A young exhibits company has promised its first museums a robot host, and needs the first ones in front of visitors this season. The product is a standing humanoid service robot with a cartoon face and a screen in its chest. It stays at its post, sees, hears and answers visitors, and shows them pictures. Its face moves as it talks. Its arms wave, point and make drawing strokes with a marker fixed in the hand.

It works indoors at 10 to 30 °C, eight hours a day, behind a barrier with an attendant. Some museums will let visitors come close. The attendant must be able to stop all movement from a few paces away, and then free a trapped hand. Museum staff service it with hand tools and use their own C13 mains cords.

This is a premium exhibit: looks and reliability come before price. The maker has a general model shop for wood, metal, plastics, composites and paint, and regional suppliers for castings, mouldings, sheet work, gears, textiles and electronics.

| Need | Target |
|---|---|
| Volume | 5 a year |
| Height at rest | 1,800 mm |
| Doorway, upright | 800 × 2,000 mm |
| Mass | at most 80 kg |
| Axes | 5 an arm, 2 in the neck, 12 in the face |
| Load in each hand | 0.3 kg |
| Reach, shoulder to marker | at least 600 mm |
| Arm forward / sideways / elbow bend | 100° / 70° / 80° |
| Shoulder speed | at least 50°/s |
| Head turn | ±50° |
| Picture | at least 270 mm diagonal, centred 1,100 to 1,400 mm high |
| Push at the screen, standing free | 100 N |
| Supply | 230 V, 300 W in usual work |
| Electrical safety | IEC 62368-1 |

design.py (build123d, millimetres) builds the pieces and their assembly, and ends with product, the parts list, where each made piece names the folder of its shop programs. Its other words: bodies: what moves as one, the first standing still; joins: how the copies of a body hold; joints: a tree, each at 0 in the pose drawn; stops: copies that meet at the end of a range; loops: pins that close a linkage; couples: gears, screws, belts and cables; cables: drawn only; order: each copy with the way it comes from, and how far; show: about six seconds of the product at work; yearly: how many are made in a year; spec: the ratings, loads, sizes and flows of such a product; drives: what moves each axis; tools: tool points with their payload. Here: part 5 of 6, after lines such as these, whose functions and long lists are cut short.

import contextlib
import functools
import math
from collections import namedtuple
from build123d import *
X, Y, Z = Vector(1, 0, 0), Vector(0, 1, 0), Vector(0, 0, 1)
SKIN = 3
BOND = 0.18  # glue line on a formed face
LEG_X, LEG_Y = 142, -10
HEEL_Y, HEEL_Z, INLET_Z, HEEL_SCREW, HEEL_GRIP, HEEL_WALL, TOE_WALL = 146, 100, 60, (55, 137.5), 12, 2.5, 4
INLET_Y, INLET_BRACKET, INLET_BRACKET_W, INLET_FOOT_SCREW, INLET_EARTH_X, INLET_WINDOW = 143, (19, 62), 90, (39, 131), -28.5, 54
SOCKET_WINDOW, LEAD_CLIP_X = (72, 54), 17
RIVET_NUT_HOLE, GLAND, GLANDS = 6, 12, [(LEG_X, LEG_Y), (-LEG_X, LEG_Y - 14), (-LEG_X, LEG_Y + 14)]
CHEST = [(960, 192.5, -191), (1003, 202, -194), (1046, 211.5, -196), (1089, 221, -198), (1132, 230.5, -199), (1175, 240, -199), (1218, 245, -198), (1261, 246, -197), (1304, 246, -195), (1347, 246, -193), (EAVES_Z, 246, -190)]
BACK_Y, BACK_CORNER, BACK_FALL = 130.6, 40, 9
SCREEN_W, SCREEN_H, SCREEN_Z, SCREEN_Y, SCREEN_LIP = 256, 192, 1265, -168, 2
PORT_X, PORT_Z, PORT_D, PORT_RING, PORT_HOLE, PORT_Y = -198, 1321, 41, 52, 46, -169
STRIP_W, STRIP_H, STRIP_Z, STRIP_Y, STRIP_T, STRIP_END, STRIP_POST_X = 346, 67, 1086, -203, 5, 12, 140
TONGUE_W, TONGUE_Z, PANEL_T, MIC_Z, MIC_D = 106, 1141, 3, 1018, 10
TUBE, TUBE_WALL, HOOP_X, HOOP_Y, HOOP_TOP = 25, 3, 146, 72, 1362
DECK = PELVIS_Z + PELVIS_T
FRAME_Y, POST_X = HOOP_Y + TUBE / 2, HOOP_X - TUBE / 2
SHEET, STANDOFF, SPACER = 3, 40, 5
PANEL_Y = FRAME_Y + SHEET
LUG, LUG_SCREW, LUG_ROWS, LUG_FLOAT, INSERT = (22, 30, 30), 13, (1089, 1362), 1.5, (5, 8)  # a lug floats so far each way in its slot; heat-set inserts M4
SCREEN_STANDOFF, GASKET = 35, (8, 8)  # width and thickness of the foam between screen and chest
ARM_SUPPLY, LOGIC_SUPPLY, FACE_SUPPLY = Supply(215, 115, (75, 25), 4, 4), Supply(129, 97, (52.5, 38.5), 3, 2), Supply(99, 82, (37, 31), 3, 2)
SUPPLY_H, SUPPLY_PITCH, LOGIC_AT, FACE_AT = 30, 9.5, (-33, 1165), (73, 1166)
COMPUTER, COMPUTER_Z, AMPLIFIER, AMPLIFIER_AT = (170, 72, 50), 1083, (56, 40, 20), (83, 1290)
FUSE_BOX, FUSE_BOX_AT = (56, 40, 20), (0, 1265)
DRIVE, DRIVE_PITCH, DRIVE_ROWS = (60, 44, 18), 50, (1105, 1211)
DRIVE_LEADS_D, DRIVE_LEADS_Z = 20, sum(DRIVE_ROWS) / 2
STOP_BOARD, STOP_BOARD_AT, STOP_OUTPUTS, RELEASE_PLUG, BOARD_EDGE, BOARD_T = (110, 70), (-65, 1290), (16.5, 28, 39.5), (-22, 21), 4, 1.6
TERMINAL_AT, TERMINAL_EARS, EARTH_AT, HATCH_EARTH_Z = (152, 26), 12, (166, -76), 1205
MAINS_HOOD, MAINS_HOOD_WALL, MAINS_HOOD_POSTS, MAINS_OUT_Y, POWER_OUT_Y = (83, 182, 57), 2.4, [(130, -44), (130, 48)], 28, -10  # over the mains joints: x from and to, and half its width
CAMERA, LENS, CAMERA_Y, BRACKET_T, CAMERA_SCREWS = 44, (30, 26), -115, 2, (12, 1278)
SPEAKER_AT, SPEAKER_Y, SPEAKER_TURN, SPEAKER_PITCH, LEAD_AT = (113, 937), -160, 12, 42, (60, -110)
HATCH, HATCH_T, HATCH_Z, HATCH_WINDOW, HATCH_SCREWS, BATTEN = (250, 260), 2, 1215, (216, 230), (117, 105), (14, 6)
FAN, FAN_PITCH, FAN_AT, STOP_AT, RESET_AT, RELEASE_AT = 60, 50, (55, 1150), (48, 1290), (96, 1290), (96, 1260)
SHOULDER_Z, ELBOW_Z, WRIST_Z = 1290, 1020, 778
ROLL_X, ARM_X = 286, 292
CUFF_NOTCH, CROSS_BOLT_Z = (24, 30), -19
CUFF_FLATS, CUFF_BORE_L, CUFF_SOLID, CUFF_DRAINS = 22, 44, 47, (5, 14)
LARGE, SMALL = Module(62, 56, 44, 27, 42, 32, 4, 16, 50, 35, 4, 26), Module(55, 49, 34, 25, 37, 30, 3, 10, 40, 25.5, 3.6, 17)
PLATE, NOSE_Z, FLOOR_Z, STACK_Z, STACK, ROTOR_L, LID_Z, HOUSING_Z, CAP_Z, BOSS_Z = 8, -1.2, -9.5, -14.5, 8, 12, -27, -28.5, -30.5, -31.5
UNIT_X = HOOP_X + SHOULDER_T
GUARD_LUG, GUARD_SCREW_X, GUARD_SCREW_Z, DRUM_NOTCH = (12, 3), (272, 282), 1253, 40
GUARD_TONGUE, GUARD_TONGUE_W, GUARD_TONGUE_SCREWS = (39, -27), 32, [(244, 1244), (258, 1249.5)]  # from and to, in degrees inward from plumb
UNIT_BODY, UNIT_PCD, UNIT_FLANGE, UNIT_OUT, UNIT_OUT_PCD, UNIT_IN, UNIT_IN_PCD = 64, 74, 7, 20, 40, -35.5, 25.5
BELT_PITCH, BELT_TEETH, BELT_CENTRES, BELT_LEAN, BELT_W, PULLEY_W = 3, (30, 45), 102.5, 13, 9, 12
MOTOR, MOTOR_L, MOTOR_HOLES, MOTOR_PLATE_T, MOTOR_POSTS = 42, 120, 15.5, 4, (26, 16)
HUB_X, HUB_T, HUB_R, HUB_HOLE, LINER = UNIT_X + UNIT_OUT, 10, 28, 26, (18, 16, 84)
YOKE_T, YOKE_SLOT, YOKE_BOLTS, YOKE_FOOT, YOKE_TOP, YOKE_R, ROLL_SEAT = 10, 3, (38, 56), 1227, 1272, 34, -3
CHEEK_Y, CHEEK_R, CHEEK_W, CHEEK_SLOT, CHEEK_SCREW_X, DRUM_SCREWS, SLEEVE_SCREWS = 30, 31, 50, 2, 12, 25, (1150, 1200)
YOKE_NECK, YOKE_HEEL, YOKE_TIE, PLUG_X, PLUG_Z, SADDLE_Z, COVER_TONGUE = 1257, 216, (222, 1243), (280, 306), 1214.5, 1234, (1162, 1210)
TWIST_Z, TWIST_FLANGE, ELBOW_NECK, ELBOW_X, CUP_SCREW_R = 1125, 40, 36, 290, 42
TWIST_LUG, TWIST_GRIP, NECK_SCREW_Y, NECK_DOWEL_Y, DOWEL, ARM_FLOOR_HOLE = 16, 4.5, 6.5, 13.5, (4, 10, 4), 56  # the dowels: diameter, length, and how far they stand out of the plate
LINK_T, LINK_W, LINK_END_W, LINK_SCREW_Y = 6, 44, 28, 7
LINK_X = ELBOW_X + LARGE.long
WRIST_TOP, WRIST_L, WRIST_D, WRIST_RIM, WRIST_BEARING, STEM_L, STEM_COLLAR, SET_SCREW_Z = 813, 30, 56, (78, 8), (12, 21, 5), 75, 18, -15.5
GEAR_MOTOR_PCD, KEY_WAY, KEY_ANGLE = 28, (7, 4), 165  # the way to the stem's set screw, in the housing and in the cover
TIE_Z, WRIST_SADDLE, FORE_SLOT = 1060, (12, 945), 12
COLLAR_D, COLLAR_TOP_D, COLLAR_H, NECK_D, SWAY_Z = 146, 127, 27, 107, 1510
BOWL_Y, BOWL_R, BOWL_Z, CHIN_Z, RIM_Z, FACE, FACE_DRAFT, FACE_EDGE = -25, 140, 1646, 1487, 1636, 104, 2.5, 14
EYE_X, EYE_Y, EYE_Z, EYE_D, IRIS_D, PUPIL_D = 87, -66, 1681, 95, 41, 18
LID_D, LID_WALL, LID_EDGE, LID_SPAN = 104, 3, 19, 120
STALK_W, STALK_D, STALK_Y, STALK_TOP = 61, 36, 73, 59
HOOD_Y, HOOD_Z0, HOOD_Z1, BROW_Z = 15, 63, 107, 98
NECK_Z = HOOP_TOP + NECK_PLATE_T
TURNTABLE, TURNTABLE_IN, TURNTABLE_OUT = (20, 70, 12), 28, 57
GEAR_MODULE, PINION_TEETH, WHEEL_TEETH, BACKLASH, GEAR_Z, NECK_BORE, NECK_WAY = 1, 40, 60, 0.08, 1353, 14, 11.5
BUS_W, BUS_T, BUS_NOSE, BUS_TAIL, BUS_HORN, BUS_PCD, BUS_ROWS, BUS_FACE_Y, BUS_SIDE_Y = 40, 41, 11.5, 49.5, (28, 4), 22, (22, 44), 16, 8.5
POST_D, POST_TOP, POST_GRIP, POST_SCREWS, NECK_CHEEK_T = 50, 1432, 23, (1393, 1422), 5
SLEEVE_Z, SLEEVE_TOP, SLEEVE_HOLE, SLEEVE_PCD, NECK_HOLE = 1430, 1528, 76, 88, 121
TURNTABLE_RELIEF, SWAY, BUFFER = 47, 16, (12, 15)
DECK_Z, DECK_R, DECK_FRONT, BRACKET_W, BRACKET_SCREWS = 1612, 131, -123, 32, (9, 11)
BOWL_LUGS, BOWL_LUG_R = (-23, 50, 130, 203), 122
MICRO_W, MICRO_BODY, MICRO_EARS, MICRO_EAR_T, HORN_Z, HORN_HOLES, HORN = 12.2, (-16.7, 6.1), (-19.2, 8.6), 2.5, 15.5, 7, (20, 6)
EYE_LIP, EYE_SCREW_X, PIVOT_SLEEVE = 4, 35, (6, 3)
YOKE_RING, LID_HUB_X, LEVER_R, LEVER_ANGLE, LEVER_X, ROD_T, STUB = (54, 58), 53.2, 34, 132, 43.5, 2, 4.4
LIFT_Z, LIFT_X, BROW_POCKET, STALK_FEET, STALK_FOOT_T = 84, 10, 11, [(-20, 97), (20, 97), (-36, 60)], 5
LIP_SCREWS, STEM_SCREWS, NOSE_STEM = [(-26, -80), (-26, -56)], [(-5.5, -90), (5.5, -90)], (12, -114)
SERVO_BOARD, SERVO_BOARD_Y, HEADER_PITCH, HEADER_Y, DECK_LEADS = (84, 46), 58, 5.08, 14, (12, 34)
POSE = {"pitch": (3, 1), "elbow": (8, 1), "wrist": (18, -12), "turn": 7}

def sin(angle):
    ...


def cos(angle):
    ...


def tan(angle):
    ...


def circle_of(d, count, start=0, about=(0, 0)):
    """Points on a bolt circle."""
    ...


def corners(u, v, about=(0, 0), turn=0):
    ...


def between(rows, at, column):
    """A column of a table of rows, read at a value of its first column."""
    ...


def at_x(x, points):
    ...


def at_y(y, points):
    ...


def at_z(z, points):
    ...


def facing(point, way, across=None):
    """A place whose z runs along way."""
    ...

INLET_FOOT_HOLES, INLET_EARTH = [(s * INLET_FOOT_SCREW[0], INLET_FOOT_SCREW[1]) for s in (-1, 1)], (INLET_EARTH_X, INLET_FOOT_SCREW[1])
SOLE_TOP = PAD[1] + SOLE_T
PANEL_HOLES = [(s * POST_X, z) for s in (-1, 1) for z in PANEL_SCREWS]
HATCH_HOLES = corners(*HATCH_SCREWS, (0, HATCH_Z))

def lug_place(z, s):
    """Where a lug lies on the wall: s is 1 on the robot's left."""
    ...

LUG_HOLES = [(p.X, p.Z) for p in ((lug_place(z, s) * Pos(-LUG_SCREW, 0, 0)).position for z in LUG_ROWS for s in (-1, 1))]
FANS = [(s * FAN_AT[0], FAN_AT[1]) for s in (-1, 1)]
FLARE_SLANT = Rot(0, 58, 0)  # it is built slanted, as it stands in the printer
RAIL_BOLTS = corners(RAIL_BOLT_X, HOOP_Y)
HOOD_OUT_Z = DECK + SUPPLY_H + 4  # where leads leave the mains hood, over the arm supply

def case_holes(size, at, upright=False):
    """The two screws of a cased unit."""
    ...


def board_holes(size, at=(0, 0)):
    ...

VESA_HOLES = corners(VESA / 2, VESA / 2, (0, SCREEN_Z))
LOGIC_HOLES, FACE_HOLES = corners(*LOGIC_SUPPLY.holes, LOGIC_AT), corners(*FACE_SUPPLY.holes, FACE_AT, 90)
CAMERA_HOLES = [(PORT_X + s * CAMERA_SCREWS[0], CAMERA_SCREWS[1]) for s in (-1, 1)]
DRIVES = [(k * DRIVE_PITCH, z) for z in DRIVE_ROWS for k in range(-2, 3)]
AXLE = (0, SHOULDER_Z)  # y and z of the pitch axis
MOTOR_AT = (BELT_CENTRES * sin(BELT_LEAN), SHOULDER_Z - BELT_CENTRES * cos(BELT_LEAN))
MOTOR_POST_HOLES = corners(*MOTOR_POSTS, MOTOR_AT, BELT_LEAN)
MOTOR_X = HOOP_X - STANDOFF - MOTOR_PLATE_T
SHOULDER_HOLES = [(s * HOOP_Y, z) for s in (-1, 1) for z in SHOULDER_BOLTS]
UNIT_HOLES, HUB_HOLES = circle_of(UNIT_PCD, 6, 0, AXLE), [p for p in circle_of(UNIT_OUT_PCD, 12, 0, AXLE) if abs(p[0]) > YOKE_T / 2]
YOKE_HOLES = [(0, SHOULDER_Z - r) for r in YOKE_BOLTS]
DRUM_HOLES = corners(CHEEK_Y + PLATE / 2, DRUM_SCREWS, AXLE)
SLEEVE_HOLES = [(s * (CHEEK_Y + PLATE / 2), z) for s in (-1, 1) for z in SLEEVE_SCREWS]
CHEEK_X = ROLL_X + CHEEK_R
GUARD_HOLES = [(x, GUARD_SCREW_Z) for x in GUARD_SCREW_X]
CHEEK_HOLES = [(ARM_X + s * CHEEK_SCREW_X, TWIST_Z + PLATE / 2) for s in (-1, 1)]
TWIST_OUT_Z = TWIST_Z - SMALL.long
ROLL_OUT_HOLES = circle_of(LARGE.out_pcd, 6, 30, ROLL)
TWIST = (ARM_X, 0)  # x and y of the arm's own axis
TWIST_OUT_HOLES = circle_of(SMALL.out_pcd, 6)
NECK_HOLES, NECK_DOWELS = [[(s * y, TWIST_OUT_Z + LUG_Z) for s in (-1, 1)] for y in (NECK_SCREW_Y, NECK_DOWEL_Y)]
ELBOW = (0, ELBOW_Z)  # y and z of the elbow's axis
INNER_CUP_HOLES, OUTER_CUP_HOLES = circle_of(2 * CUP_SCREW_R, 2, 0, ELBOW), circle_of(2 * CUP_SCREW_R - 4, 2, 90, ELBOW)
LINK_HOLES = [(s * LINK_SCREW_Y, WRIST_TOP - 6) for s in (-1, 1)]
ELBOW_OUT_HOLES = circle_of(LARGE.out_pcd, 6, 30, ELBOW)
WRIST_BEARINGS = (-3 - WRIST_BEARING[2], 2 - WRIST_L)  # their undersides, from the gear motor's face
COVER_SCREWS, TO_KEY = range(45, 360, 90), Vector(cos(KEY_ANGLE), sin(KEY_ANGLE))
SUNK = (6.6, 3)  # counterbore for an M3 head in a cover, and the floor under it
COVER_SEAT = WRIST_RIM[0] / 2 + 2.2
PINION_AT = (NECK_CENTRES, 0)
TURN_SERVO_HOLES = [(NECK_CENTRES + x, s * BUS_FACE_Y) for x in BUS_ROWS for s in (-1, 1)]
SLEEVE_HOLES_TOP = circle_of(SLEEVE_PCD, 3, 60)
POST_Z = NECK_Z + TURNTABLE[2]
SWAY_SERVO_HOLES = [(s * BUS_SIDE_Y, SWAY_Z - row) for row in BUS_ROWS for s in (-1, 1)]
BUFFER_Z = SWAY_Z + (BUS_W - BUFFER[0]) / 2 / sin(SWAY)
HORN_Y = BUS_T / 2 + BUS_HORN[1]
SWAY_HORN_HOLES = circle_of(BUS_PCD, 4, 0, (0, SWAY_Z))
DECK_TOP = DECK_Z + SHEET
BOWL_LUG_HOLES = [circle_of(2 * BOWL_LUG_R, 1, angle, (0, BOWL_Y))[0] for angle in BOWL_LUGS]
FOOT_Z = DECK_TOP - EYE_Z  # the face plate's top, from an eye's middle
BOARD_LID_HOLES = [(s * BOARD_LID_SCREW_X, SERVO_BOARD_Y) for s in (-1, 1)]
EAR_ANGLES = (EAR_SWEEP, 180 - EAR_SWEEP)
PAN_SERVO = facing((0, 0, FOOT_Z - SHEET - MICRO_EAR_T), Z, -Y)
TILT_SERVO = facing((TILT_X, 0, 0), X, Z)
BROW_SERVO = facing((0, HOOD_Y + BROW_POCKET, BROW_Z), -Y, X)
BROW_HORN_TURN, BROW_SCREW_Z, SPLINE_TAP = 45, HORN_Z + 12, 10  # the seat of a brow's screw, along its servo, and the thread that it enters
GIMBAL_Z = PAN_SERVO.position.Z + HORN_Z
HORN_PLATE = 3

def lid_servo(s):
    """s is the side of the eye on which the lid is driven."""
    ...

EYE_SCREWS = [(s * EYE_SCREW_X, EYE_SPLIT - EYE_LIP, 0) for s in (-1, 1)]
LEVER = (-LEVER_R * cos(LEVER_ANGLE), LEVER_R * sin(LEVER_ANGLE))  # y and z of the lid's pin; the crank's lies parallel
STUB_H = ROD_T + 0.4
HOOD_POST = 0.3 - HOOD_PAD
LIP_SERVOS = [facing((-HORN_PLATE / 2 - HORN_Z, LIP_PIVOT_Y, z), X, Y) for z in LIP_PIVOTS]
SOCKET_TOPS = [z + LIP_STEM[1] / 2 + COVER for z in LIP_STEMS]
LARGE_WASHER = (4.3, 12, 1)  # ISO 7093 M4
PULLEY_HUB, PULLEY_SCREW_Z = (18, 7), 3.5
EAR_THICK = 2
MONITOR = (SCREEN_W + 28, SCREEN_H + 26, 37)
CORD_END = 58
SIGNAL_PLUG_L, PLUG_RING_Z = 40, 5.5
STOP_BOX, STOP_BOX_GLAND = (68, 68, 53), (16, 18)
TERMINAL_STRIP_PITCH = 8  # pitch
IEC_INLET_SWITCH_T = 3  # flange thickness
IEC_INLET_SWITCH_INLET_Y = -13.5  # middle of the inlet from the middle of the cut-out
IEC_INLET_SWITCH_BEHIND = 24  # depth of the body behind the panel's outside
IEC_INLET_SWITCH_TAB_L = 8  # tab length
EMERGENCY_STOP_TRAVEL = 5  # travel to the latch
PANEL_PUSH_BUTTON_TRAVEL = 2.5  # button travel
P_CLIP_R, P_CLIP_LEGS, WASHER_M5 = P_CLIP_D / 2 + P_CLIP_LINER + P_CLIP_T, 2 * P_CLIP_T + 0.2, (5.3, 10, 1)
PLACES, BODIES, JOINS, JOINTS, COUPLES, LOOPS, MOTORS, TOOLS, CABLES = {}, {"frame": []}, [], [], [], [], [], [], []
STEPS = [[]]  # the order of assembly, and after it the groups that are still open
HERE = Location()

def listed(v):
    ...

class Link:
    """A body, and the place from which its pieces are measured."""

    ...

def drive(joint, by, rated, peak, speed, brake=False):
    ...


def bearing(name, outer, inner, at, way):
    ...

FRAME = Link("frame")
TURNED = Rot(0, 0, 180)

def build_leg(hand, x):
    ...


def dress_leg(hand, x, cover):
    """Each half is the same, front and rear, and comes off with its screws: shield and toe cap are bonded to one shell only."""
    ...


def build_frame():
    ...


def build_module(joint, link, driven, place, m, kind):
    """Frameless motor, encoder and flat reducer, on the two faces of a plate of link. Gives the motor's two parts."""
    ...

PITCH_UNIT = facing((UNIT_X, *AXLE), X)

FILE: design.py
PITCH_MOTOR = facing((MOTOR_X, *MOTOR_AT), X, Vector(0, cos(BELT_LEAN), sin(BELT_LEAN)))
ROLL_MODULE = facing((ROLL_X, ROLL_SEAT, SHOULDER_Z), -Y, Vector(cos(210), 0, sin(210)))
TWIST_MODULE = facing((*TWIST, TWIST_Z), -Z, Vector(cos(240), sin(240)))
ELBOW_MODULE = facing((ELBOW_X, *ELBOW), X, Z)
WRIST = Pos(*TWIST, WRIST_TOP)
ROLL_PLUG = (199, 1243)  # x and z, on the yoke's rear


def arm_plug(upper, plate, x, s):
    """A plug on a cheek's inner face, under the saddle that holds its cable."""
    upper.put("Joint plug", -s * Y, facing((x, s * CHEEK_Y, PLUG_Z), -s * Y, Z), glue=plate)
    upper.put("Cable clip", -s * Y, facing((x, s * CHEEK_Y, SADDLE_Z), -s * Y), glue=plate)


def build_pitch_drive(hand, base, shoulder):
    unit, pulley_z = base.at(PITCH_UNIT), UNIT_X + UNIT_IN - MOTOR_X
    hollow = unit.hinge(f"{hand} pitch input", f"{hand} pitch input", (0, 0, 0), Z)
    motor = base.at(PITCH_MOTOR)
    rotor = motor.hinge(f"{hand} pitch motor", f"{hand} pitch rotor", (0, 0, 0), Z)
    base.put("Shoulder plate")
    wave, output = hollow.lay("Hollow reducer input"), shoulder.lay("Hollow reducer output", PITCH_UNIT)
    unit.step([unit.lay("Hollow reducer housing"), wave, output], Z)
    base.screws("Cap screw M3x16", at_x(UNIT_X + UNIT_FLANGE, UNIT_HOLES), -X)
    large = hollow.put("Reducer pulley", -Z, Pos(0, 0, UNIT_IN))
    hollow.screws("Cap screw M3x16", at_z(UNIT_IN - PULLEY_W, circle_of(UNIT_IN_PCD, 3)), Z)
    base.screws("Standoff M4x40", at_x(HOOP_X, MOTOR_POST_HOLES), X)
    with motor.aside(f"{hand} pitch motor", -Z):
        motor.put("Motor plate")
        case, shaft = motor.lay("Servo motor"), rotor.lay("Servo motor shaft")
        motor.step([case, shaft], -Z)
        motor.screws("Cap screw M3x8", at_z(MOTOR_PLATE_T, corners(MOTOR_HOLES, MOTOR_HOLES)), -Z)
        small = rotor.put("Motor pulley", Z, Pos(0, 0, pulley_z))
        rotor.screws("Set screw M3x6", [(9, 0, pulley_z + PULLEY_SCREW_Z)], -X)
    belt = base.lay("Timing belt", facing((UNIT_X + UNIT_IN, *AXLE), X, Vector(0, sin(BELT_LEAN), -cos(BELT_LEAN))))
    STEPS[-1].append({"put": [belt], "in_place": "wound"})  # it is laid on slack, and tensioned in the motor plate's slots
    motor.screws("Cap screw M4x10", at_z(0, corners(*MOTOR_POSTS)), Z)
    return wave, output, small, large, belt, [case, shaft]


def build_arm(hand, s):
    """The right arm is the left one turned round, so forward is the other way about its x. A hanging hand lies close to the thigh: the controller rolls the arm out before it turns it."""
    base, k, forward = FRAME.at(HERE if s > 0 else TURNED), s < 0, -s * X
    shoulder = base.hinge(f"{hand} pitch", f"{hand} shoulder", (HUB_X, *AXLE), forward, (-30, 120), POSE["pitch"][k])
    upper = shoulder.hinge(f"{hand} roll", f"{hand} upper arm", (ROLL_X, *AXLE), -Y, (0, 80))
    elbow = upper.hinge(f"{hand} twist", f"{hand} elbow fork", (*TWIST, TWIST_OUT_Z), -Z, (-60, 60))
    fore = elbow.hinge(f"{hand} elbow", f"{hand} forearm", (LINK_X, *ELBOW), forward, (0, 90), POSE["elbow"][k])  # the crook keeps room for a finger
    palm = fore.hinge(f"{hand} wrist", f"{hand} hand", (*TWIST, WRIST_TOP), -s * Z, (-90, 90), POSE["wrist"][k])
    with base.aside(f"{hand} arm", X, 240):
        wave, output, small, large, belt, motor = build_pitch_drive(hand, base, shoulder)
        COUPLES.append({"follows": f"{hand} pitch input", "drive": f"{hand} pitch", "ratio": 100 * s, "between": [wave, output], "unit": True})
        COUPLES.append({"follows": f"{hand} pitch motor", "drive": f"{hand} pitch input", "between": [small, large], "belt": belt})
        drive(f"{hand} pitch", motor, 20, 43, 60, True)
        with shoulder.aside(f"{hand} yoke", X, 110):
            flange = shoulder.put("Shoulder flange")
            shoulder.put("Cable liner", X, facing((HUB_X + HUB_T, *AXLE), X), 100, glue=flange)
            yoke = shoulder.put("Shoulder yoke", X)
            shoulder.screws("Cap screw M5x16", at_x(HUB_X, YOKE_HOLES), X)
            shoulder.put("Joint plug", Y, facing((ROLL_PLUG[0], YOKE_T / 2, ROLL_PLUG[1]), Y, Z), glue=yoke)
            shoulder.tie("Yoke tie", Pos(YOKE_TIE[0], 0, YOKE_TIE[1]), yoke)
        shoulder.screws("Cap screw M3x14", at_x(HUB_X + HUB_T, HUB_HOLES), -X, 155)
        drive(f"{hand} roll", build_module(f"{hand} roll", shoulder, upper, ROLL_MODULE, LARGE, "Roll"), 16, 37, 60, True)
        shoulder.put("Guard tongue", -Z)
        shoulder.screws("Button screw M3x10", at_y(YOKE_T / 2 + SHEET, GUARD_TONGUE_SCREWS), -Y)

        with upper.aside(f"{hand} drive cheek", -Y):
            plate = upper.put("Drive cheek")
            for x in PLUG_X:
                arm_plug(upper, plate, x, -1)
        upper.screws("Cap screw M4x16", at_y(-CHEEK_Y - PLATE, ROLL_OUT_HOLES), Y)
        with upper.aside(f"{hand} twist module", Y):
            upper.put("Twist plate")
            drive(f"{hand} twist", build_module(f"{hand} twist", upper, elbow, TWIST_MODULE, SMALL, "Twist"), 5.4, 19, 90)
        with upper.aside(f"{hand} idle cheek", Y):
            idle = upper.put("Idle cheek")
            bearing("6808", upper, shoulder, facing((ROLL_X, CHEEK_Y, SHOULDER_Z), Y), -Y)
            arm_plug(upper, idle, PLUG_X[1], 1)
        for way in (Y, -Y):
            upper.screws("Button screw M4x16", at_y(-way.Y * (CHEEK_Y + PLATE), CHEEK_HOLES), way)
        upper.put("Shoulder guard", [-105 * Z, -30 * X, -160 * Z])
        for way in (Y, -Y):
            upper.screws("Button screw M3x10", at_y(-way.Y * (CHEEK_Y + PLATE + GUARD_LUG[1]), GUARD_HOLES), way)
        upper.put("Shoulder drum", X, travel=110)
        upper.screws("Button screw M3x10", at_x(CHEEK_X + SUNK[1], DRUM_HOLES), -X)

        elbow.put("Twist flange", -Z, Pos(*TWIST, TWIST_OUT_Z))
        elbow.at(Pos(*TWIST, TWIST_OUT_Z)).screws("Cap screw M3x12", at_z(-TWIST_GRIP, TWIST_OUT_HOLES), Z)
        with elbow.aside(f"{hand} elbow plate", -X):
            plate = elbow.put("Elbow plate")
            for at in at_x(ELBOW_X + DOWEL[2], NECK_DOWELS):
                elbow.put("Pin 4x10", X, facing(at, -X), press=plate)
        elbow.screws("Cap screw M5x16", at_x(ELBOW_X - PLATE, NECK_HOLES), X)
        drive(f"{hand} elbow", build_module(f"{hand} elbow", elbow, fore, ELBOW_MODULE * Rot(0, 0, -60 * s), LARGE, "Elbow"), 16, 37, 90)

        wrist, stem = fore.at(WRIST), palm.at(WRIST * TURNED)
        with fore.aside(f"{hand} forearm", X):
            housing = wrist.put("Wrist housing")
            lower = bearing("6801", wrist, stem, Pos(0, 0, WRIST_BEARINGS[1]), Z)
            with stem.aside(f"{hand} stem", Z, 100):
                shaft = stem.put("Wrist stem")
                higher = bearing("6801", wrist, stem, Pos(0, 0, WRIST_BEARINGS[0]), Z)
            JOINS.extend([[lower[1], shaft, "press"], [higher[1], shaft, "press"], [higher[0], housing, "glue"]])
            down = facing((0, 0, 0), -Z, -X)
            motor = [wrist.lay("Gear motor can", down), stem.lay("Gear motor shaft", down * TURNED)]
            wrist.step([wrist.lay("Gear motor gearbox", down), *motor], Z)
            wrist.screws("Button screw M3x35", at_z(-WRIST_L, circle_of(GEAR_MOTOR_PCD, 4, 45)), Z)
            stem.screws("Set screw M4x6", [(STEM_COLLAR / 2, 0, SET_SCREW_Z)], -X)
            link = fore.put("Forearm link", X)
            fore.screws("Cap screw M4x12", at_x(LINK_X + LINK_T, LINK_HOLES), -X)
            fore.put("Cable clip", -X, facing((LINK_X, -s * WRIST_SADDLE[0], WRIST_SADDLE[1]), -X), glue=link)  # the gear motor's cable is plugged in now, and led out through the cover
            fore.put("Forearm cover", Z, Pos(*TWIST), 310)
            for angle in COVER_SCREWS:
                way = Vector(cos(angle), sin(angle))
                wrist.screws("Button screw M3x8", [way * COVER_SEAT + Z * (WRIST_RIM[1] / 2 - WRIST_L)], -way)
        drive(f"{hand} wrist", motor, 3, 5, 120)
        fore.screws("Button screw M4x12", at_x(LINK_X + LINK_T, ELBOW_OUT_HOLES), -X)
        elbow.tie("Cable tie", Pos(ELBOW_X - PLATE / 2, 0, TIE_Z), plate)
        elbow.put("Inner elbow cup", -X)
        elbow.screws("Button screw M3x10", at_x(ELBOW_X - PLATE - SUNK[1], INNER_CUP_HOLES), X)
        fore.put("Outer elbow cup", X)
        fore.screws("Button screw M3x8", at_x(LINK_X + LINK_T + SUNK[1], OUTER_CUP_HOLES), -X)
        for name, way in (("Upper arm cover", -Y), ("Upper arm lid", Y)):
            upper.put(name, [-2.5 * Z, 70 * way])
            upper.screws("Button screw M3x10", at_x(CHEEK_X + SUNK[1], [p for p in SLEEVE_HOLES if p[0] * way.Y > 0]), -X)

        cuff, flat = palm.at(Pos(*TWIST, WRIST_Z)), CUFF_FLATS / 2
        TOOLS.append({"on": cuff.put(f"{hand.capitalize()} hand", -Z), "at": listed(cuff.point((0, 0, -200))), "payload_kg": 0.3})
        cuff.screws("Cap screw M4x30", [(0, -s * flat, CROSS_BOLT_Z)], s * Y)
        cuff.put("Lock nut M4", s * Y, facing((0, s * flat, CROSS_BOLT_Z), s * Y))
    for way in (Y, -Y):
        base.screws("Cap screw M6x12", at_x(HOOP_X - TUBE_WALL, [p for p in SHOULDER_HOLES if p[0] * way.Y > 0]), X, then=60 * way)
    return base, shoulder, upper, elbow, fore


def build_neck():
    neck = FRAME.hinge("head turn", "neck", (0, 0, NECK_Z), Z, (-60, 60), POSE["turn"])
    head = neck.hinge("head sway", "head", (0, 0, SWAY_Z), Y, (-SWAY, SWAY))
    ratio = WHEEL_TEETH / PINION_TEETH
    pinion = FRAME.hinge("neck pinion", "neck pinion", (*PINION_AT, NECK_Z), Z, None, 180 / PINION_TEETH - ratio * POSE["turn"])
    turn_servo, sway_servo = facing((*PINION_AT, NECK_Z), -Z, X), facing((0, -BUS_T / 2, SWAY_Z), -Y, -Z)
    with FRAME.aside("neck", Z):
        FRAME.put("Neck plate")
        FRAME.step([link.lay(f"Turntable {race} ring", Pos(0, 0, NECK_Z) * Rot(0, 0, 30)) for link, race in ((FRAME, "outer"), (neck, "inner"))], Z)
        FRAME.screws("Cap screw M3x16", at_z(POST_Z - 3.3, circle_of(TURNTABLE_OUT, 6, 30)), -Z)
        wheel = neck.put("Neck wheel", -Z)
        neck.screws("Cap screw M3x25", at_z(GEAR_Z, circle_of(TURNTABLE_IN, 3, 30)), Z)
        neck.put("Neck liner")
        post = neck.put("Neck post")
        neck.screws("Cap screw M3x30", at_z(POST_Z + POST_GRIP, circle_of(TURNTABLE_IN, 3, 90)), -Z, 70)
        neck.put("Neck bush", Z, Pos(0, 0, POST_TOP), press=post)
        for half in (neck, neck.at(TURNED)):
            half.put("Neck cheek", X)
            half.screws("Button screw M4x12", [(BUS_W / 2 + NECK_CHEEK_T, 0, z) for z in POST_SCREWS], -X)
        motor = [FRAME.lay("Bus servo case", turn_servo), pinion.lay("Bus servo horns", turn_servo)]
        FRAME.step(motor, Z)
        drive("head turn", motor, 3, 12, 90)
        FRAME.screws("Cap screw M2.5x12", at_z(HOOP_TOP, TURN_SERVO_HOLES), Z)
        COUPLES.append({"follows": "neck pinion", "drive": "head turn", "ratio": -ratio, "between": [pinion.put("Neck pinion", -Z, Pos(*PINION_AT)), wheel]})
        pinion.screws("Cap screw M2.5x16", at_z(GEAR_Z, circle_of(BUS_PCD, 4, 0, PINION_AT)), Z)
        FRAME.screws("Standoff M4x60", at_z(NECK_Z, SLEEVE_HOLES_TOP), -Z)
    return neck, head, sway_servo


def build_sway(neck, head, place):
    motor = [neck.lay("Bus servo case", place), head.lay("Bus servo horns", place)]
    neck.step(motor, Z, 120)
    drive("head sway", motor, 2, 8, 60)
    for name, turn in (("rear", HERE), ("front", TURNED)):
        half = head.at(turn)
        neck.at(turn).screws("Cap screw M2.5x8", at_x(BUS_W / 2 + NECK_CHEEK_T, SWAY_SERVO_HOLES), -X)
        with half.aside(f"{name} head bracket", Y):
            bracket = half.put("Head bracket")
            half.put("Head buffer", -Y, facing((0, HORN_Y, BUFFER_Z), -Y))
            half.screws("Cap screw M4x20", [(0, HORN_Y - BUFFER[1], BUFFER_Z)], Y)
            if turn is HERE:
                half.put("Cable clip", Y, facing((0, HORN_Y + SHEET, SWAY_Z + 35), Y), glue=bracket)
        half.screws("Cap screw M2.5x6", at_y(HORN_Y + SHEET, SWAY_HORN_HOLES), -Y)


def micro_servo(joint, link, driven, place, way=Z, horn=HERE):
    """Its ears are screwed to a resin wall, or from beneath to the face plate."""
    case = link.at(place)
    motor = [case.lay("Micro servo case"), driven.lay("Brow servo horn" if "brow tilt" in joint else "Micro servo horn", place * horn)]
    case.step(motor, way, 35)
    case.screws("Tapping screw 1.7x8" if way.Z > 0 else "Cap screw M2x5", [(x, 0, MICRO_EAR_T * (way.Z > 0)) for x in MICRO_EARS], -way, 25)
    drive(joint, motor, 0.06, 0.18, 300 if "lid" in joint else 200)


def horn_screws(driven, place):
    driven.at(place).screws("Cap screw M2x6", [(0, s * HORN_HOLES, HORN_Z + HORN_PLATE) for s in (-1, 1)], -Z, 15)


def build_eye(hand, s, eye, gimbal):
    """s is 1 for the robot's left eye. The lid is driven on the side of the nose."""
    side_name = hand.capitalize()
    ball_link = gimbal.hinge(f"{hand} eye tilt", f"{hand} eye", (0, 0, 0), X, (-15, 15))
    crank = eye.hinge(f"{hand} lid", f"{hand} lid crank", (-s * LEVER_X, STALK_Y, 0), X, (-10, 55))
    lid = eye.hinge(f"{hand} lid pins", f"{hand} eyelid", (0, 0, 0), X, (-11, 56))
    link = crank.hinge(f"{hand} lid rod", f"{hand} lid rod", (-s * LEVER_X, STALK_Y + LEVER[0], LEVER[1]), X, (-56, 11))
    LOOPS.append({"between": [link.body, lid.body], "at": listed(eye.point((-s * LEVER_X, *LEVER))), "axis": listed(eye.way(X))})
    hood = eye.hinge(f"{hand} brow lift", f"{hand} brow hood", (0, STALK_Y, LIFT_Z), -X, (0, 13))
    brow = hood.hinge(f"{hand} brow tilt", f"{hand} brow", (0, HOOD_Y, BROW_Z), -s * Y, (-25, 25))
    lift_servo, brow_servo = facing((s * LIFT_X, STALK_Y, LIFT_Z), s * X, Z), facing(BROW_SERVO.position, -Y, s * X)
    gimbal.put("Eye gimbal")
    horn_screws(gimbal, PAN_SERVO)
    micro_servo(f"{hand} eye tilt", gimbal, ball_link, TILT_SERVO)
    ball_link.put("Eye back", Y)
    horn_screws(ball_link, TILT_SERVO)
    with ball_link.aside(f"{hand} eyeball", [-35 * Y, 120 * Z]):
        globe = ball_link.put("Eyeball")
        ball_link.put("Pupil", -Y, glue=ball_link.put("Iris", -Y, glue=globe))
    ball_link.screws("Tapping screw 2.2x9.5", [Vector(p) + Y * SUNK[1] for p in EYE_SCREWS], -Y)
    with eye.aside(f"{hand} stalk", [25 * Z, 6 * Y, 120 * Z]):
        stalk = eye.put(f"{side_name} eye stalk")
        micro_servo(f"{hand} lid", eye, crank, lid_servo(-s))
        crank.put(f"{side_name} lid crank", -s * X)
        horn_screws(crank, lid_servo(-s))
        micro_servo(f"{hand} brow lift", eye, hood, lift_servo)
        lid.put(f"{side_name} eyelid")
        for way in (X, -X):
            eye.put("Pin 3x10", way, facing(way * (LID_D / 2 - LID_WALL), way), glue=stalk)
        link.put("Lid rod", -s * X, facing((-s * (LEVER_X + STUB_H / 2) - ROD_T / 2, *LEVER), X, Y))
        for part, y in ((lid, 0), (crank, STALK_Y)):
            stub = Vector(-s * (LEVER_X + STUB_H), y + LEVER[0], LEVER[1])
            part.put("Washer M2.5", -s * X, facing(stub, -s * X))
            part.screws("Tapping screw 2.2x6.5", [stub - s * 0.5 * X], s * X)
    eye.screws("Cap screw M3x8", [(s * x, y, FOOT_Z + STALK_FOOT_T) for x, y in STALK_FEET], -Z, 140)
    with hood.aside(f"{hand} brow", Z):
        hood.put(f"{side_name} brow hood")
        micro_servo(f"{hand} brow tilt", hood, brow, brow_servo, Z, Rot(0, 0, s * BROW_HORN_TURN))
        brow.put(f"{side_name} eyebrow", -Y)
        brow.at(brow_servo).screws("Cap screw M2x20", [(0, 0, BROW_SCREW_Z)], -Z)
    horn_screws(hood, lift_servo)
    pivot = eye.at(facing((s * HOOD_POST, STALK_Y, LIFT_Z), -s * X))
    pivot.put("Pivot sleeve", travel=20)
    pivot.screws("Tapping screw 2.9x9.5", [(0, 0, PIVOT_SLEEVE[1])], -Z, 20)
    return hood


def mount_board(plate, name, size):
    """On four spacers over a plate whose face is z = 0."""
    plate.step([plate.lay("Spacer", Pos(at)) for at in board_holes(size)], Z)
    plate.put(name, Z, Pos(0, 0, SPACER))
    plate.screws("Cap screw M3x10", at_z(SPACER + BOARD_T, board_holes(size)), -Z)

def build_head(head):
    eyes = [(hand, s, head.at(Pos(s * EYE_X, EYE_Y, EYE_Z))) for hand, s in (("left", 1), ("right", -1))]
    gimbals = [eye.hinge(f"{hand} eye pan", f"{hand} gimbal", (0, 0, GIMBAL_Z), Z, (-30, 30)) for hand, s, eye in eyes]
    lips = [head.hinge(f"{name} lip", f"{name} lip", place.position, way, (0, travel)) for name, place, way, travel in zip(("upper", "lower"), LIP_SERVOS, (-X, X), (4.5, 15))]
    with head.aside("head", Z, 150):
        head.put("Face plate")
        for at in [(x, EYE_Y + y) for x in (-EYE_X, EYE_X) for y in (DECK_LEADS[1], STALK_Y)]:
            head.put("Face grommet", Z, Pos(*at, DECK_TOP))
        head.put("Nose")
        head.screws("Tapping screw 3.5x13", [(0, NOSE_STEM[1], DECK_Z)], Z)
        for (hand, s, eye), gimbal in zip(eyes, gimbals):
            micro_servo(f"{hand} eye pan", eye, gimbal, PAN_SERVO, -Z)
        with head.aside("servo board", Z):
            head.put("Board lid")
            mount_board(head.at(facing((0, SERVO_BOARD_Y, DECK_TOP), -Z)), "Servo board", SERVO_BOARD)
        head.screws("Button screw M3x6", at_z(DECK_TOP + SHEET, BOARD_LID_HOLES), -Z)
        with head.aside("lip drive", -Z):
            head.put("Lip bracket")
            for link, place in zip(lips, LIP_SERVOS):
                micro_servo(link.body, head, link, place)
            for link, place in zip(lips, LIP_SERVOS):
                link.put(f"{link.body.capitalize()} lever", X)
                horn_screws(link, place)
        head.screws("Tapping screw 2.9x9.5", at_z(DECK_TOP, LIP_SCREWS), -Z)
        about_bowl = lambda angle: Pos(0, BOWL_Y) * Rot(0, 0, angle) * Pos(0, -BOWL_Y)
        with head.aside("bowl", -Z, 170):
            bowl = head.put("Head bowl")
            for angle in BOWL_LUGS:
                head.put("Bowl lug", Z, about_bowl(angle), glue=bowl)
        head.screws("Tapping screw 3.5x13", at_z(DECK_TOP, BOWL_LUG_HOLES), -Z)
        for link, at, z in zip(lips, STEM_SCREWS, SOCKET_TOPS):
            link.put(link.body.capitalize(), -Y)
            link.screws("Tapping screw 2.2x6.5", [(*at, z)], -Z, 110)
        hoods = [build_eye(hand, s, eye, gimbal) for (hand, s, eye), gimbal in zip(eyes, gimbals)]
        for angle in EAR_ANGLES:
            head.at(about_bowl(angle)).put("Ear", X, glue=bowl)
    head.screws("Button screw M3x6", at_z(DECK_TOP, corners(*BRACKET_SCREWS)), -Z)
    return eyes, gimbals, hoods


def cased(name, size, at, y, way, upright=False):
    """A cased unit on a panel's face at y, which looks along way."""
    FRAME.put(name, way, facing((at[0], y, at[1]), way, Z if upright else X))
    return at_y(y + way.Y * EAR_THICK, case_holes(size, at, upright))


def build_electrics():
    with FRAME.aside("front panel", -Y):
        FRAME.put("Front panel")
        FRAME.unit(["Logic supply", "Terminal cover"], Y, facing((LOGIC_AT[0], -FRAME_Y, LOGIC_AT[1]), Y, -X))
        FRAME.put("Face supply", Y, facing((FACE_AT[0], -FRAME_Y, FACE_AT[1]), Y, -Z))
        FRAME.screws("Cap screw M3x5", at_y(-PANEL_Y, LOGIC_HOLES + FACE_HOLES), Y)
        FRAME.screws("Cap screw M3x5", cased("Computer", COMPUTER, (0, COMPUTER_Z), -PANEL_Y, -Y) + cased("Amplifier", AMPLIFIER, AMPLIFIER_AT, -PANEL_Y, -Y), Y)
        FRAME.screws("Cap screw M3x5", cased("Fuse box", FUSE_BOX, FUSE_BOX_AT, -FRAME_Y, Y), -Y)
        FRAME.put("Camera bracket", -Y)
        FRAME.screws("Cap screw M3x5", at_y(-PANEL_Y - BRACKET_T, CAMERA_HOLES), Y)
        FRAME.put("Camera", Z, Pos(PORT_X, CAMERA_Y, PORT_Z - CAMERA / 2))
        FRAME.screws("Camera screw", [(PORT_X, CAMERA_Y, PORT_Z - CAMERA / 2 - BRACKET_T)], Z)
    FRAME.screws("Cap screw M4x10", at_y(-PANEL_Y, PANEL_HOLES), Y)
    with FRAME.aside("screen", -Y):
        screen = FRAME.at(facing((0, -PANEL_Y - SCREEN_STANDOFF, SCREEN_Z), -Y))
        screen.put("Screen gasket", Z, Pos(0, 0, MONITOR[2]), glue=screen.put("Monitor"))
        FRAME.screws("Standoff M4x35", at_y(-PANEL_Y - SCREEN_STANDOFF, VESA_HOLES), -Y)
    FRAME.screws("Cap screw M4x10", at_y(-FRAME_Y, VESA_HOLES), -Y)
    with FRAME.aside("drive panel", Y):
        FRAME.put("Drive panel")
        for x, _ in DRIVES[:5]:
            FRAME.put("Panel grommet", Y, facing((x, PANEL_Y, DRIVE_LEADS_Z), Y))
        FRAME.screws("Cap screw M3x5", [p for at in DRIVES for p in cased("Servo drive", DRIVE, at, PANEL_Y, Y, True)], -Y)
        mount_board(FRAME.at(facing((STOP_BOARD_AT[0], PANEL_Y, STOP_BOARD_AT[1]), Y, -X)), "Stop board", STOP_BOARD)
    FRAME.screws("Standoff M4x40", at_y(PANEL_Y, PANEL_HOLES), -Y)


def close_torso():
    lugs = []
    for k, lug in enumerate([FRAME.at(lug_place(z, s)) for z in LUG_ROWS for s in (-1, 1)], 1):
        with lug.aside(f"lug {k}", -Y, 40):
            lugs.append(lug.put("Shell lug"))
            lug.put("Insert M4x8", Y, facing((-LUG_SCREW, 0, 0), Y), press=lugs[-1])
    FRAME.screws("Large washer", at_y(-FRAME_Y, LUG_HOLES), -Y)
    FRAME.screws("Cap screw M4x12", at_y(LARGE_WASHER[2] - FRAME_Y, LUG_HOLES), -Y)
    with FRAME.aside("chest", -Y, 280):
        chest = FRAME.put("Chest shell")
        cheeks = []
        for name, s in (("Left", 1), ("Right", -1)):
            with FRAME.aside(f"{name.lower()} speaker", -Z):
                cheeks.append(FRAME.put(f"{name} belly cheek", glue=chest))
                FRAME.put(f"{name} speaker baffle", Y, travel=120, glue=cheeks[-1])
                speaker = FRAME.at(facing((s * SPEAKER_AT[0], SPEAKER_Y + 0.8, SPEAKER_AT[1]), -Y) * Rot(0, 0, s * SPEAKER_TURN))
                speaker.unit([f"Speaker {part}" for part in ("frame", "magnet", "cone", "terminals")], -Z, travel=120)
                speaker.screws("Tapping screw 2.9x6.5", at_z(0, corners(SPEAKER_PITCH / 2, SPEAKER_PITCH / 2)), Z)
        FRAME.put("Belly flare", -Y, FLARE_SLANT.inverse(), glue=cheeks)
        tongue = FRAME.put("Chest tongue", -Y, glue=chest)
        FRAME.put("Microphone", -Y, facing((0, between(CHEST, MIC_Z, 2) - PANEL_T - 1, MIC_Z), -Y), glue=tongue)
        posts = [FRAME.put("Strip post", -Y, Pos(0, 0, STRIP_Z) * Rot(0, angle, 0) * Pos(0, 0, -STRIP_Z), glue=chest) for angle in (0, 180)]
        FRAME.put("Chest strip", -Y, glue=posts)
        FRAME.put("Port window", -Y, facing((PORT_X, PORT_Y + 1.9, PORT_Z), -Y), glue=FRAME.put("Port ring", -Y, glue=chest))
    JOINS.extend([lug, chest, "glue"] for lug in lugs)  # with the chest held true on its gasket, each lug is slid against the wall and tightened
    back = FRAME.at(TURNED)
    with back.aside("back", -Y, 200):
        shell = back.put("Back shell")
        for s, name in ((1, "Right"), (-1, "Left")):
            back.put("Hatch batten", Y, Pos(s * HATCH_SCREWS[0], SKIN + BOND + BATTEN[1] - BACK_Y, HATCH_Z), glue=shell)
            back.put(f"{name} seat cover", -Z, glue=shell)
    FRAME.screws("Button screw M4x10", at_y(BACK_Y + 0.1, PANEL_HOLES), -Y)
    outside = BACK_Y + BOND + HATCH_T
    with FRAME.aside("hatch", Y):
        FRAME.put("Hatch")
        for x, z in FANS:
            place = facing((x, outside - HATCH_T, z), -Y)
            FRAME.step([FRAME.lay("Fan frame", place), FRAME.lay("Fan rotor", place)], -Y)
            FRAME.screws("Tapping screw 4.8x13", at_y(outside, corners(FAN_PITCH / 2, FAN_PITCH / 2, (x, z))), -Y)
        stop, reset, release = [FRAME.at(facing((x, outside, z), Y)) for x, z in (STOP_AT, RESET_AT, RELEASE_AT)]
        stop.step([stop.lay("Stop button body"), stop.button("stop button", EMERGENCY_STOP_TRAVEL).lay("Stop button head")], Z)  # it latches, and is freed by a twist
        stop.put("Stop button nut", -Z)
        stop.put("Stop button contacts", -Z)
        for name, button in (("Reset button", reset), ("Release button", release)):
            button.step([button.lay(f"{name} body"), button.button(name.lower(), PANEL_PUSH_BUTTON_TRAVEL).lay(f"{name} cap")], Z)
            button.put(f"{name} nut", -Z)
        stud = FRAME.at(facing((0, outside - HATCH_T, HATCH_EARTH_Z), -Y, Z))  # the paint is masked under its washer
        stud.screws("Button screw M4x8", [(0, 0, -HATCH_T)], Z)
        for name, z in (("Toothed washer", 0), ("Earth terminal", 0.5), ("Nut M4", 1.3)):
            stud.put(name, Z, Pos(0, 0, z))
    FRAME.screws("Button screw M4x12", at_y(outside, HATCH_HOLES), -Y)
    FRAME.put("Neck sleeve", travel=220)
    FRAME.screws("Cap screw M4x10", at_z(SLEEVE_Z + SHEET, SLEEVE_HOLES_TOP), -Z, 110)
    FRAME.put("Collar", travel=220, rests=[chest, shell])


SIDES = (("left", 1), ("right", -1))
SOLES = [build_leg(hand, s * LEG_X) for hand, s in SIDES]
build_frame()
THIGHS = [dress_leg(hand, s * LEG_X, cover) for (hand, s), cover in zip(SIDES, SOLES)]
for k, turn in enumerate((HERE, TURNED)):
    FRAME.at(Pos(0, LEG_Y) * turn).put("Crotch cover", -Y, travel=150, glue=THIGHS[0][k])  # it comes off with the left thigh's shell
ARMS = [build_arm(hand, s) for hand, s in SIDES]
NECK, HEAD, SWAY_SERVO = build_neck()
FRAME.screws("Cap screw M6x12", at_z(HOOP_TOP - TUBE_WALL, RAIL_BOLTS), Z)
build_sway(NECK, HEAD, SWAY_SERVO)
build_electrics()
close_torso()
EYES, GIMBALS, HOODS = build_head(HEAD)
INLET = Vector(LEG_X + IEC_INLET_SWITCH_INLET_Y, LEG_Y + INLET_Y + IEC_INLET_SWITCH_T, INLET_Z)
WALL_PLUG, HANK, CORD_LOOP = Vector(-150, 380, 0), Vector(-5, 310, 0), (126, (-355, 248))
ATTENDANT = FRAME.at(Pos(185, 400, STOP_BOX[2]))  # the attendant takes it out in front of the robot
FRAME.put("Cord connector", Y, facing(INLET, Y, Z), press="Mains inlet-1")  # it is plugged in, and held by its contacts
FRAME.put("Mains plug", Z, Pos(WALL_PLUG))
ATTENDANT.step([ATTENDANT.lay("Stop box"), ATTENDANT.button("attendant's stop", EMERGENCY_STOP_TRAVEL).lay("Stop box head")], Z)



def cable(d, colours, *runs):
    """One core of each colour, side by side. runs: a link, the corners that it carries, the next link and so on.
    The corners are rounded; a fourth number is the radius of a turn that begins on the link of the corner before it."""
    bodies, entries, points, radii = [], [], [], []
    for item in runs:
        if isinstance(item, Link):
            link = item
        else:
            x, y, z, *radius = item
            entries.append(bodies[-1] if radius else link.body)
            bodies.append(link.body)
            points.append(link.point((x, y, z)))
            radii.append(radius[0] if radius else (2.8 + 0.7 * len(colours)) * d)
    legs = [b - a for a, b in zip(points, points[1:])]
    reach = [0] + [radius * tan(a.get_angle(b) / 2) for radius, a, b in zip(radii[1:], legs, legs[1:])] + [0]
    room = [1] + [min(1, leg.length / (a + b + 0.01)) for leg, a, b in zip(legs, reach, reach[1:])] + [1]
    ways = [leg.normalized() for leg in legs]
    marks, beside = [], Plane(facing(points[0], ways[0])).x_dir
    for k, way in enumerate(ways):
        turn = ways[k - 1].cross(way)
        if k and turn.length > 0.001:
            beside = beside.rotate(Axis((0, 0, 0), turn), ways[k - 1].get_angle(way))
        for j, s, body in ((k, 1, bodies[k]), (k + 1, -1, entries[k + 1])):
            at = points[j] + way * s * reach[j] * min(room[j:j + 2])
            if not marks or (at - marks[-1][1]).length > 0.5:
                marks.append((body, at, way, beside))
    for k, colour in enumerate(colours):
        apart = d * (k - (len(colours) - 1) / 2)
        CABLES.append({"d": d, "finish": f"{colour} plastic", "through": [[body, [round(c, 2) for c in at + beside * apart], listed(way)] for body, at, way, beside in marks]})


def wrap(place, r, turns):
    """The corners of a cable that lies round the z of place at radius r; turns gives its angles, each with its height."""
    return [(*(place * Pos(*circle_of(2 * r / cos((b - a) / 2), 1, (a + b) / 2)[0], (low + high) / 2)).position, r) for (a, low), (b, high) in zip(turns, turns[1:])]


MAINS, MAINS_CORE, EARTH, FLEX = (6.5, ["black"]), 2.2, (2.5, ["green"]), (4, ["black"])
POWER, BRANCH = (3, ["red", "black"]), (2, ["red", "black"])  # 2.5 and 1 square millimetres
HYBRID, BUS, SIGNAL, CORE, STOP_LEAD = (5.5, ["grey"]), (4, ["violet"]), (4, ["white"]), (1.4, ["yellow"]), (6, ["dark grey"])
PAIR, PHASES, SERVO_LEAD = (1, ["red", "black"]), (1.2, ["red", "yellow", "black"]), (0.8, ["orange", "red", "black"])
ARM_TERMINALS, LOGIC_TERMINALS, FACE_TERMINALS = ARM_SUPPLY.long / 2 - 3, LOGIC_AT[0] - LOGIC_SUPPLY.long / 2 + 3, FACE_AT[1] - FACE_SUPPLY.long / 2 + 3  # where wires enter the supplies' blocks: x, x and z
ARM_WIRES, PANEL_WIRES = DECK + 15, 15 - FRAME_Y  # and at what z and y
SOCKET_BACK = LEG_Y + INLET_Y - SHEET - 12


def wire_mains():
    cable(*MAINS, FRAME, INLET + CORD_END * Y, (INLET.X, 252, INLET_Z), (118, 262, 26), (84, 256, 3.3), (-60, 256, 3.3), (-270, 252, 3.3), *at_z(3.3, circle_of(CORD_LOOP[0], 12, 0, CORD_LOOP[1])[10:2:-1]), (-300, 323, 3.3), (-245, 380, 3.3), WALL_PLUG + (-45, 0, 5))
    tabs, stud = LEG_Y + INLET_Y - IEC_INLET_SWITCH_BEHIND - IEC_INLET_SWITCH_TAB_L, (LEG_Y + INLET_EARTH[1], SOLE_TOP + SHEET + 2.7)
    cable(*MAINS, FRAME, (LEG_X + 3, tabs, INLET_Z), (LEG_X + 3, 72, INLET_Z), (LEG_X, 42, 70), (LEG_X, LEG_Y, 70), (LEG_X, LEG_Y, 1066))
    cable(*EARTH, FRAME, (INLET.X + 2, tabs, INLET_Z), (INLET.X + 2, 96, INLET_Z), (137, 90, INLET_Z), (137, 74, INLET_Z), (160, 74, 38), (160, *stud), (LEG_X + INLET_EARTH_X + 17, *stud))
    pole_z, stud_z, (left, right), cover_x = DECK + 3.4, DECK + 2.7, [TERMINAL_AT[0] + s * 8 for s in (-1, 1)], LOGIC_TERMINALS - 11.5
    for k, colour in enumerate(("green", "blue", "brown")):  # earth, neutral, live: to the strip, and from supply to supply; they are out of their sheaths only under the hood and the terminal cover
        core, pole, aside = (MAINS_CORE, [colour]), TERMINAL_AT[1] + (k - 2) * TERMINAL_STRIP_PITCH, (k - 1) * MAINS_CORE
        arm, logic = (k + 2) * SUPPLY_PITCH, LOGIC_AT[1] + (k - 3) * SUPPLY_PITCH
        cable(*core, FRAME, (LEG_X - aside, LEG_Y, 1066), (LEG_X - aside, LEG_Y, 1077), (172, pole, 1077), (172, pole, pole_z), (right, pole, pole_z))
        cable(*core, FRAME, (left, pole, pole_z), (134, pole, pole_z), (120, arm, ARM_WIRES - 1.2), (ARM_TERMINALS, arm, ARM_WIRES - 1.2))
        cable(*core, FRAME, (ARM_TERMINALS, arm, ARM_WIRES + 1.2), (114, arm, ARM_WIRES + 1.2), (114, MAINS_OUT_Y + aside, HOOD_OUT_Z), (100, MAINS_OUT_Y + aside, HOOD_OUT_Z))
        cable(*core, FRAME, (cover_x - aside, PANEL_WIRES, 1124), (cover_x - aside, PANEL_WIRES, logic), (LOGIC_TERMINALS, PANEL_WIRES, logic))
    cable(*MAINS, FRAME, (100, MAINS_OUT_Y, HOOD_OUT_Z), (55, MAINS_OUT_Y, HOOD_OUT_Z), (cover_x, PANEL_WIRES, HOOD_OUT_Z), (cover_x, PANEL_WIRES, 1124))
    cable(*EARTH, FRAME, (right, 10, pole_z), (175, 9, pole_z), (175, -25, stud_z), (EARTH_AT[0], -42, stud_z), (EARTH_AT[0], -59, stud_z))
    cable(*EARTH, FRAME, (-17, 128, HATCH_EARTH_Z), (-40, 128, HATCH_EARTH_Z), (-75, 110, 1198), (-150, 110, 1190), (-185, 90, 1150), (-180, 20, 1060), (-EARTH_AT[0], 42, stud_z), (-EARTH_AT[0], 59, stud_z))


def wire_drives():
    """Supply, stop board, its three circuits, a CAN lead from each drive to the next, and the brake release to the shoulders' four."""
    low, high, y = DRIVE_ROWS[0] - 24, DRIVE_ROWS[1] + 24, PANEL_Y + DRIVE[2] - 4
    right, left, neck = [STOP_BOARD_AT[0] - x for x in STOP_OUTPUTS]
    cable(*POWER, FRAME, (ARM_TERMINALS, POWER_OUT_Y, ARM_WIRES), (118, POWER_OUT_Y, ARM_WIRES), (118, POWER_OUT_Y, HOOD_OUT_Z), (68, POWER_OUT_Y, HOOD_OUT_Z), (25, 66, 1100), (22, 66, 1240), (14, 66, 1272), (14, 100, 1272), (-12, 100, 1272))
    cable(*BRANCH, FRAME, (right, 99, 1257), (right, 99, 1249), (-63, 99, 1249), (-63, 99, 1241))
    cable(*BRANCH, FRAME, (left, 99, 1257), (left, 99, 1248), (-72, 114, 1248), (-34, 114, 1250), (-13, 99, 1250), (-13, 99, 1241))
    cable(*BRANCH, FRAME, (neck, 99, 1257), (neck, 99, 1248), (-134, 99, 1248), (-134, 99, 1120), (-158, 99, 1100), (-152, 40, 1094), (-120, -45, 1084), (82, PANEL_WIRES, 1084), (82, PANEL_WIRES, FACE_TERMINALS))
    cable(*BRANCH, FRAME, (92, PANEL_WIRES, FACE_TERMINALS), (92, PANEL_WIRES, 1104), (120, -50, 1104), (122, -50, 1392), (122, 0, 1392), (99.5, 0, 1392))

    def hop(kind, aside, rise, a, b):
        (x0, z0), (x1, z1) = [(column * DRIVE_PITCH, (low, high)[row]) for column, row in (a, b)]
        way = math.copysign(aside, x1 - x0 or x0)
        x0, x1 = x0 + way, x1 + (way if x0 == x1 else -way)
        cable(*kind, FRAME, (x0, y, z0), (x0, y + rise, z0), (x1, y + rise, z1), (x1, y, z1))

    for kind, aside, rise, chain in ((BRANCH, 13, 13, [(-1, 1), (-2, 1), (-2, 0), (-1, 0), (0, 0)]), (BRANCH, 13, 13, [(0, 1), (1, 1), (2, 1), (2, 0), (1, 0)]),
                                     (BUS, 5, 21, [(k, 0) for k in range(-2, 3)] + [(k, 1) for k in range(2, -3, -1)]), (PAIR, 9, 8, [(0, 1), (0, 0), (-1, 0)]), (PAIR, 9, 8, [(0, 0), (1, 0)])):
        for a, b in zip(chain, chain[1:]):
            hop(kind, aside, rise, a, b)
    cable(*BUS, FRAME, (-105, y, low), (-105, y + 20, low), (-165, y + 16, low + 10), (-160, 0, 1075), (-160, -110, 1056), (-85, -110, 1056))
    for block, end, pin in ((-1, 1, 1304), (1, 1, 1301.5), (1, -1, 1299), (-1, -1, 1296.5)):
        x, z, rear = STOP_AT[0] + 5 * block, STOP_AT[1], 112 + 3 * block
        cable(*CORE, FRAME, (x, 93.8, z + 15 * end), (x, 93.8, z + 27 * end), (x - 12, rear, z + 27 * end), (0, rear, pin), (-15, rear, pin), (-15, 101, pin))
    for tab, pin in ((-4, -23), (4, -25.5)):
        x, z = RESET_AT[0] + tab, 1326 + tab / 2
        cable(*CORE, FRAME, (x, 101, RESET_AT[1]), (x, 92, RESET_AT[1]), (x, 92, z), (pin, 120, z), (pin, 112, 1316), (pin, 101, 1316))
    plug_x, plug_z = STOP_BOARD_AT[0] - RELEASE_PLUG[0], STOP_BOARD_AT[1] - RELEASE_PLUG[1]
    for tab, pin in ((-4, plug_x), (4, plug_x - 2.5)):
        x, z = RELEASE_AT[0] + tab, 1255 - tab / 4
        cable(*CORE, FRAME, (x, 101, RELEASE_AT[1]), (x, 92, RELEASE_AT[1]), (x - 20, 92, z), (55, 120, z), (pin, 120, z), (pin, 112, plug_z), (pin, 101, plug_z))
    cable(*PAIR, FRAME, (plug_x - 6.25, 101, plug_z), (plug_x - 6.25, 125, plug_z), (-9, 125, high), (-9, y, high))
    cable(*SIGNAL, FRAME, (-LEG_X, SOCKET_BACK, 62.5), (-LEG_X, 45, 73), (*GLANDS[2], 73), (*GLANDS[2], 1090), (-165, 40, 1115), (-165, 100, 1200), (-150, 118, 1303), (-115, 118, 1303), (-115, 101, 1303))
    # What isn't needed of the attendant's lead lies behind the feet, in a hank of figures of eight
    hank = [HANK + (s * (u + 7 * turn), v + s * 9 * (turn - 1), z + 6.5 * turn) for turn in range(3) for s in (1, -1) for u, v, z in ((45, 34, 11 + 4 * s), (92, 8, 10), (66, -34, 11 - 4 * s))]
    plug, gland = LEG_Y + INLET_Y - SHEET + SIGNAL_PLUG_L, ATTENDANT.point((-STOP_BOX[0] / 2 - STOP_BOX_GLAND[1], 0, STOP_BOX_GLAND[0] - STOP_BOX[2]))
    clip = (LEAD_CLIP_X - LEG_X, LEG_Y + INLET_Y + P_CLIP_R)
    cable(*STOP_LEAD, FRAME, (-LEG_X, plug, INLET_Z), (-LEG_X, 195, INLET_Z), (-134, 195, 100), (*clip, 100), (*clip, 33), (-124, 265, 33), (-112, 300, 3), HANK + (-40, -14, 3), *hank, HANK + (20, 22, 36), gland - 40 * X, gland)


def wire_services():
    cable(*BUS, FRAME, (-LEG_X, SOCKET_BACK, 57.5), (-LEG_X, 45, 66), (*GLANDS[1], 66), (*GLANDS[1], 1084), (-170, -45, 1078), (-170, -122, 1056), (-85, -122, 1056))
    y, (low, high) = FUSE_BOX[2] / 2 - FRAME_Y, [FUSE_BOX_AT[1] + s * FUSE_BOX[1] / 2 for s in (-1, 1)]
    cable(*BRANCH, FRAME, (LOGIC_TERMINALS, PANEL_WIRES, 1189), (-106, PANEL_WIRES, 1189), (-106, PANEL_WIRES, 1222), (-18, PANEL_WIRES, 1222), (-18, y, 1233), (-18, y, low))
    cable(*FLEX, FRAME, (-20, y, high), (-20, y, 1299), (-50, -66, 1299), (-70, -66, 1250), (-70, -105, 1250), (-105, -105, 1200), (-105, -105, 1105), (-85, -105, 1105))
    cable(*FLEX, FRAME, (-10, y, high), (-10, y, 1311), (-56, -60, 1311), (-82, -60, 1262), (-82, -PANEL_Y - SCREEN_STANDOFF, 1262))
    cable(*SIGNAL, FRAME, (0, y, high), (0, y, 1320), (-70, -66, 1318), (-70, -98, 1318), (-35, -98, 1282), (55, -98, 1280))
    cable(*FLEX, FRAME, (-40, -125, 1119), (-40, -125, 1150), (-40, -132, 1175), (-40, -132, 1195))
    cable(*SIGNAL, FRAME, (PORT_X + CAMERA / 2, -104, PORT_Z), (-150, -104, PORT_Z), (-115, -112, 1200), (-115, -112, 1095), (-85, -112, 1095))
    cable(*SIGNAL, FRAME, (72, -98, 1119), (72, -98, 1270))
    cable(*PAIR, FRAME, (0, -185, MIC_Z), (0, -125, MIC_Z), (0, -125, 1047))
    for s, x in ((1, 104), (-1, 96)):
        cable(*PAIR, FRAME, (s * 117, SPEAKER_Y + 20, 915), (s * 119, SPEAKER_Y + 20, 904), (s * 85, -137, 904), (s * LEAD_AT[0], LEAD_AT[1], 960), (s * LEAD_AT[0], LEAD_AT[1], 1020), (x, -100 + 3 * s, 1035), (x, -100 + 3 * s, 1270))
        cable(*PAIR, FRAME, (s * (FAN_AT[0] - FAN / 2), 122, 1152), (s * 5.5, 122, DRIVE_LEADS_Z), (s * 5.5, 45, DRIVE_LEADS_Z), (30 + 3 * s, -45, DRIVE_LEADS_Z), (30 + 3 * s, -45, 1226), (14 + 3 * s, y, 1226), (14 + 3 * s, y, low))


ROLL_LOOP, ELBOW_COIL = (3, 5, 38.5), (35.5, 293, 312)  # the loop's middle, inward and upward of the roll axis, and its radius; the coil's radius, and its x from and to
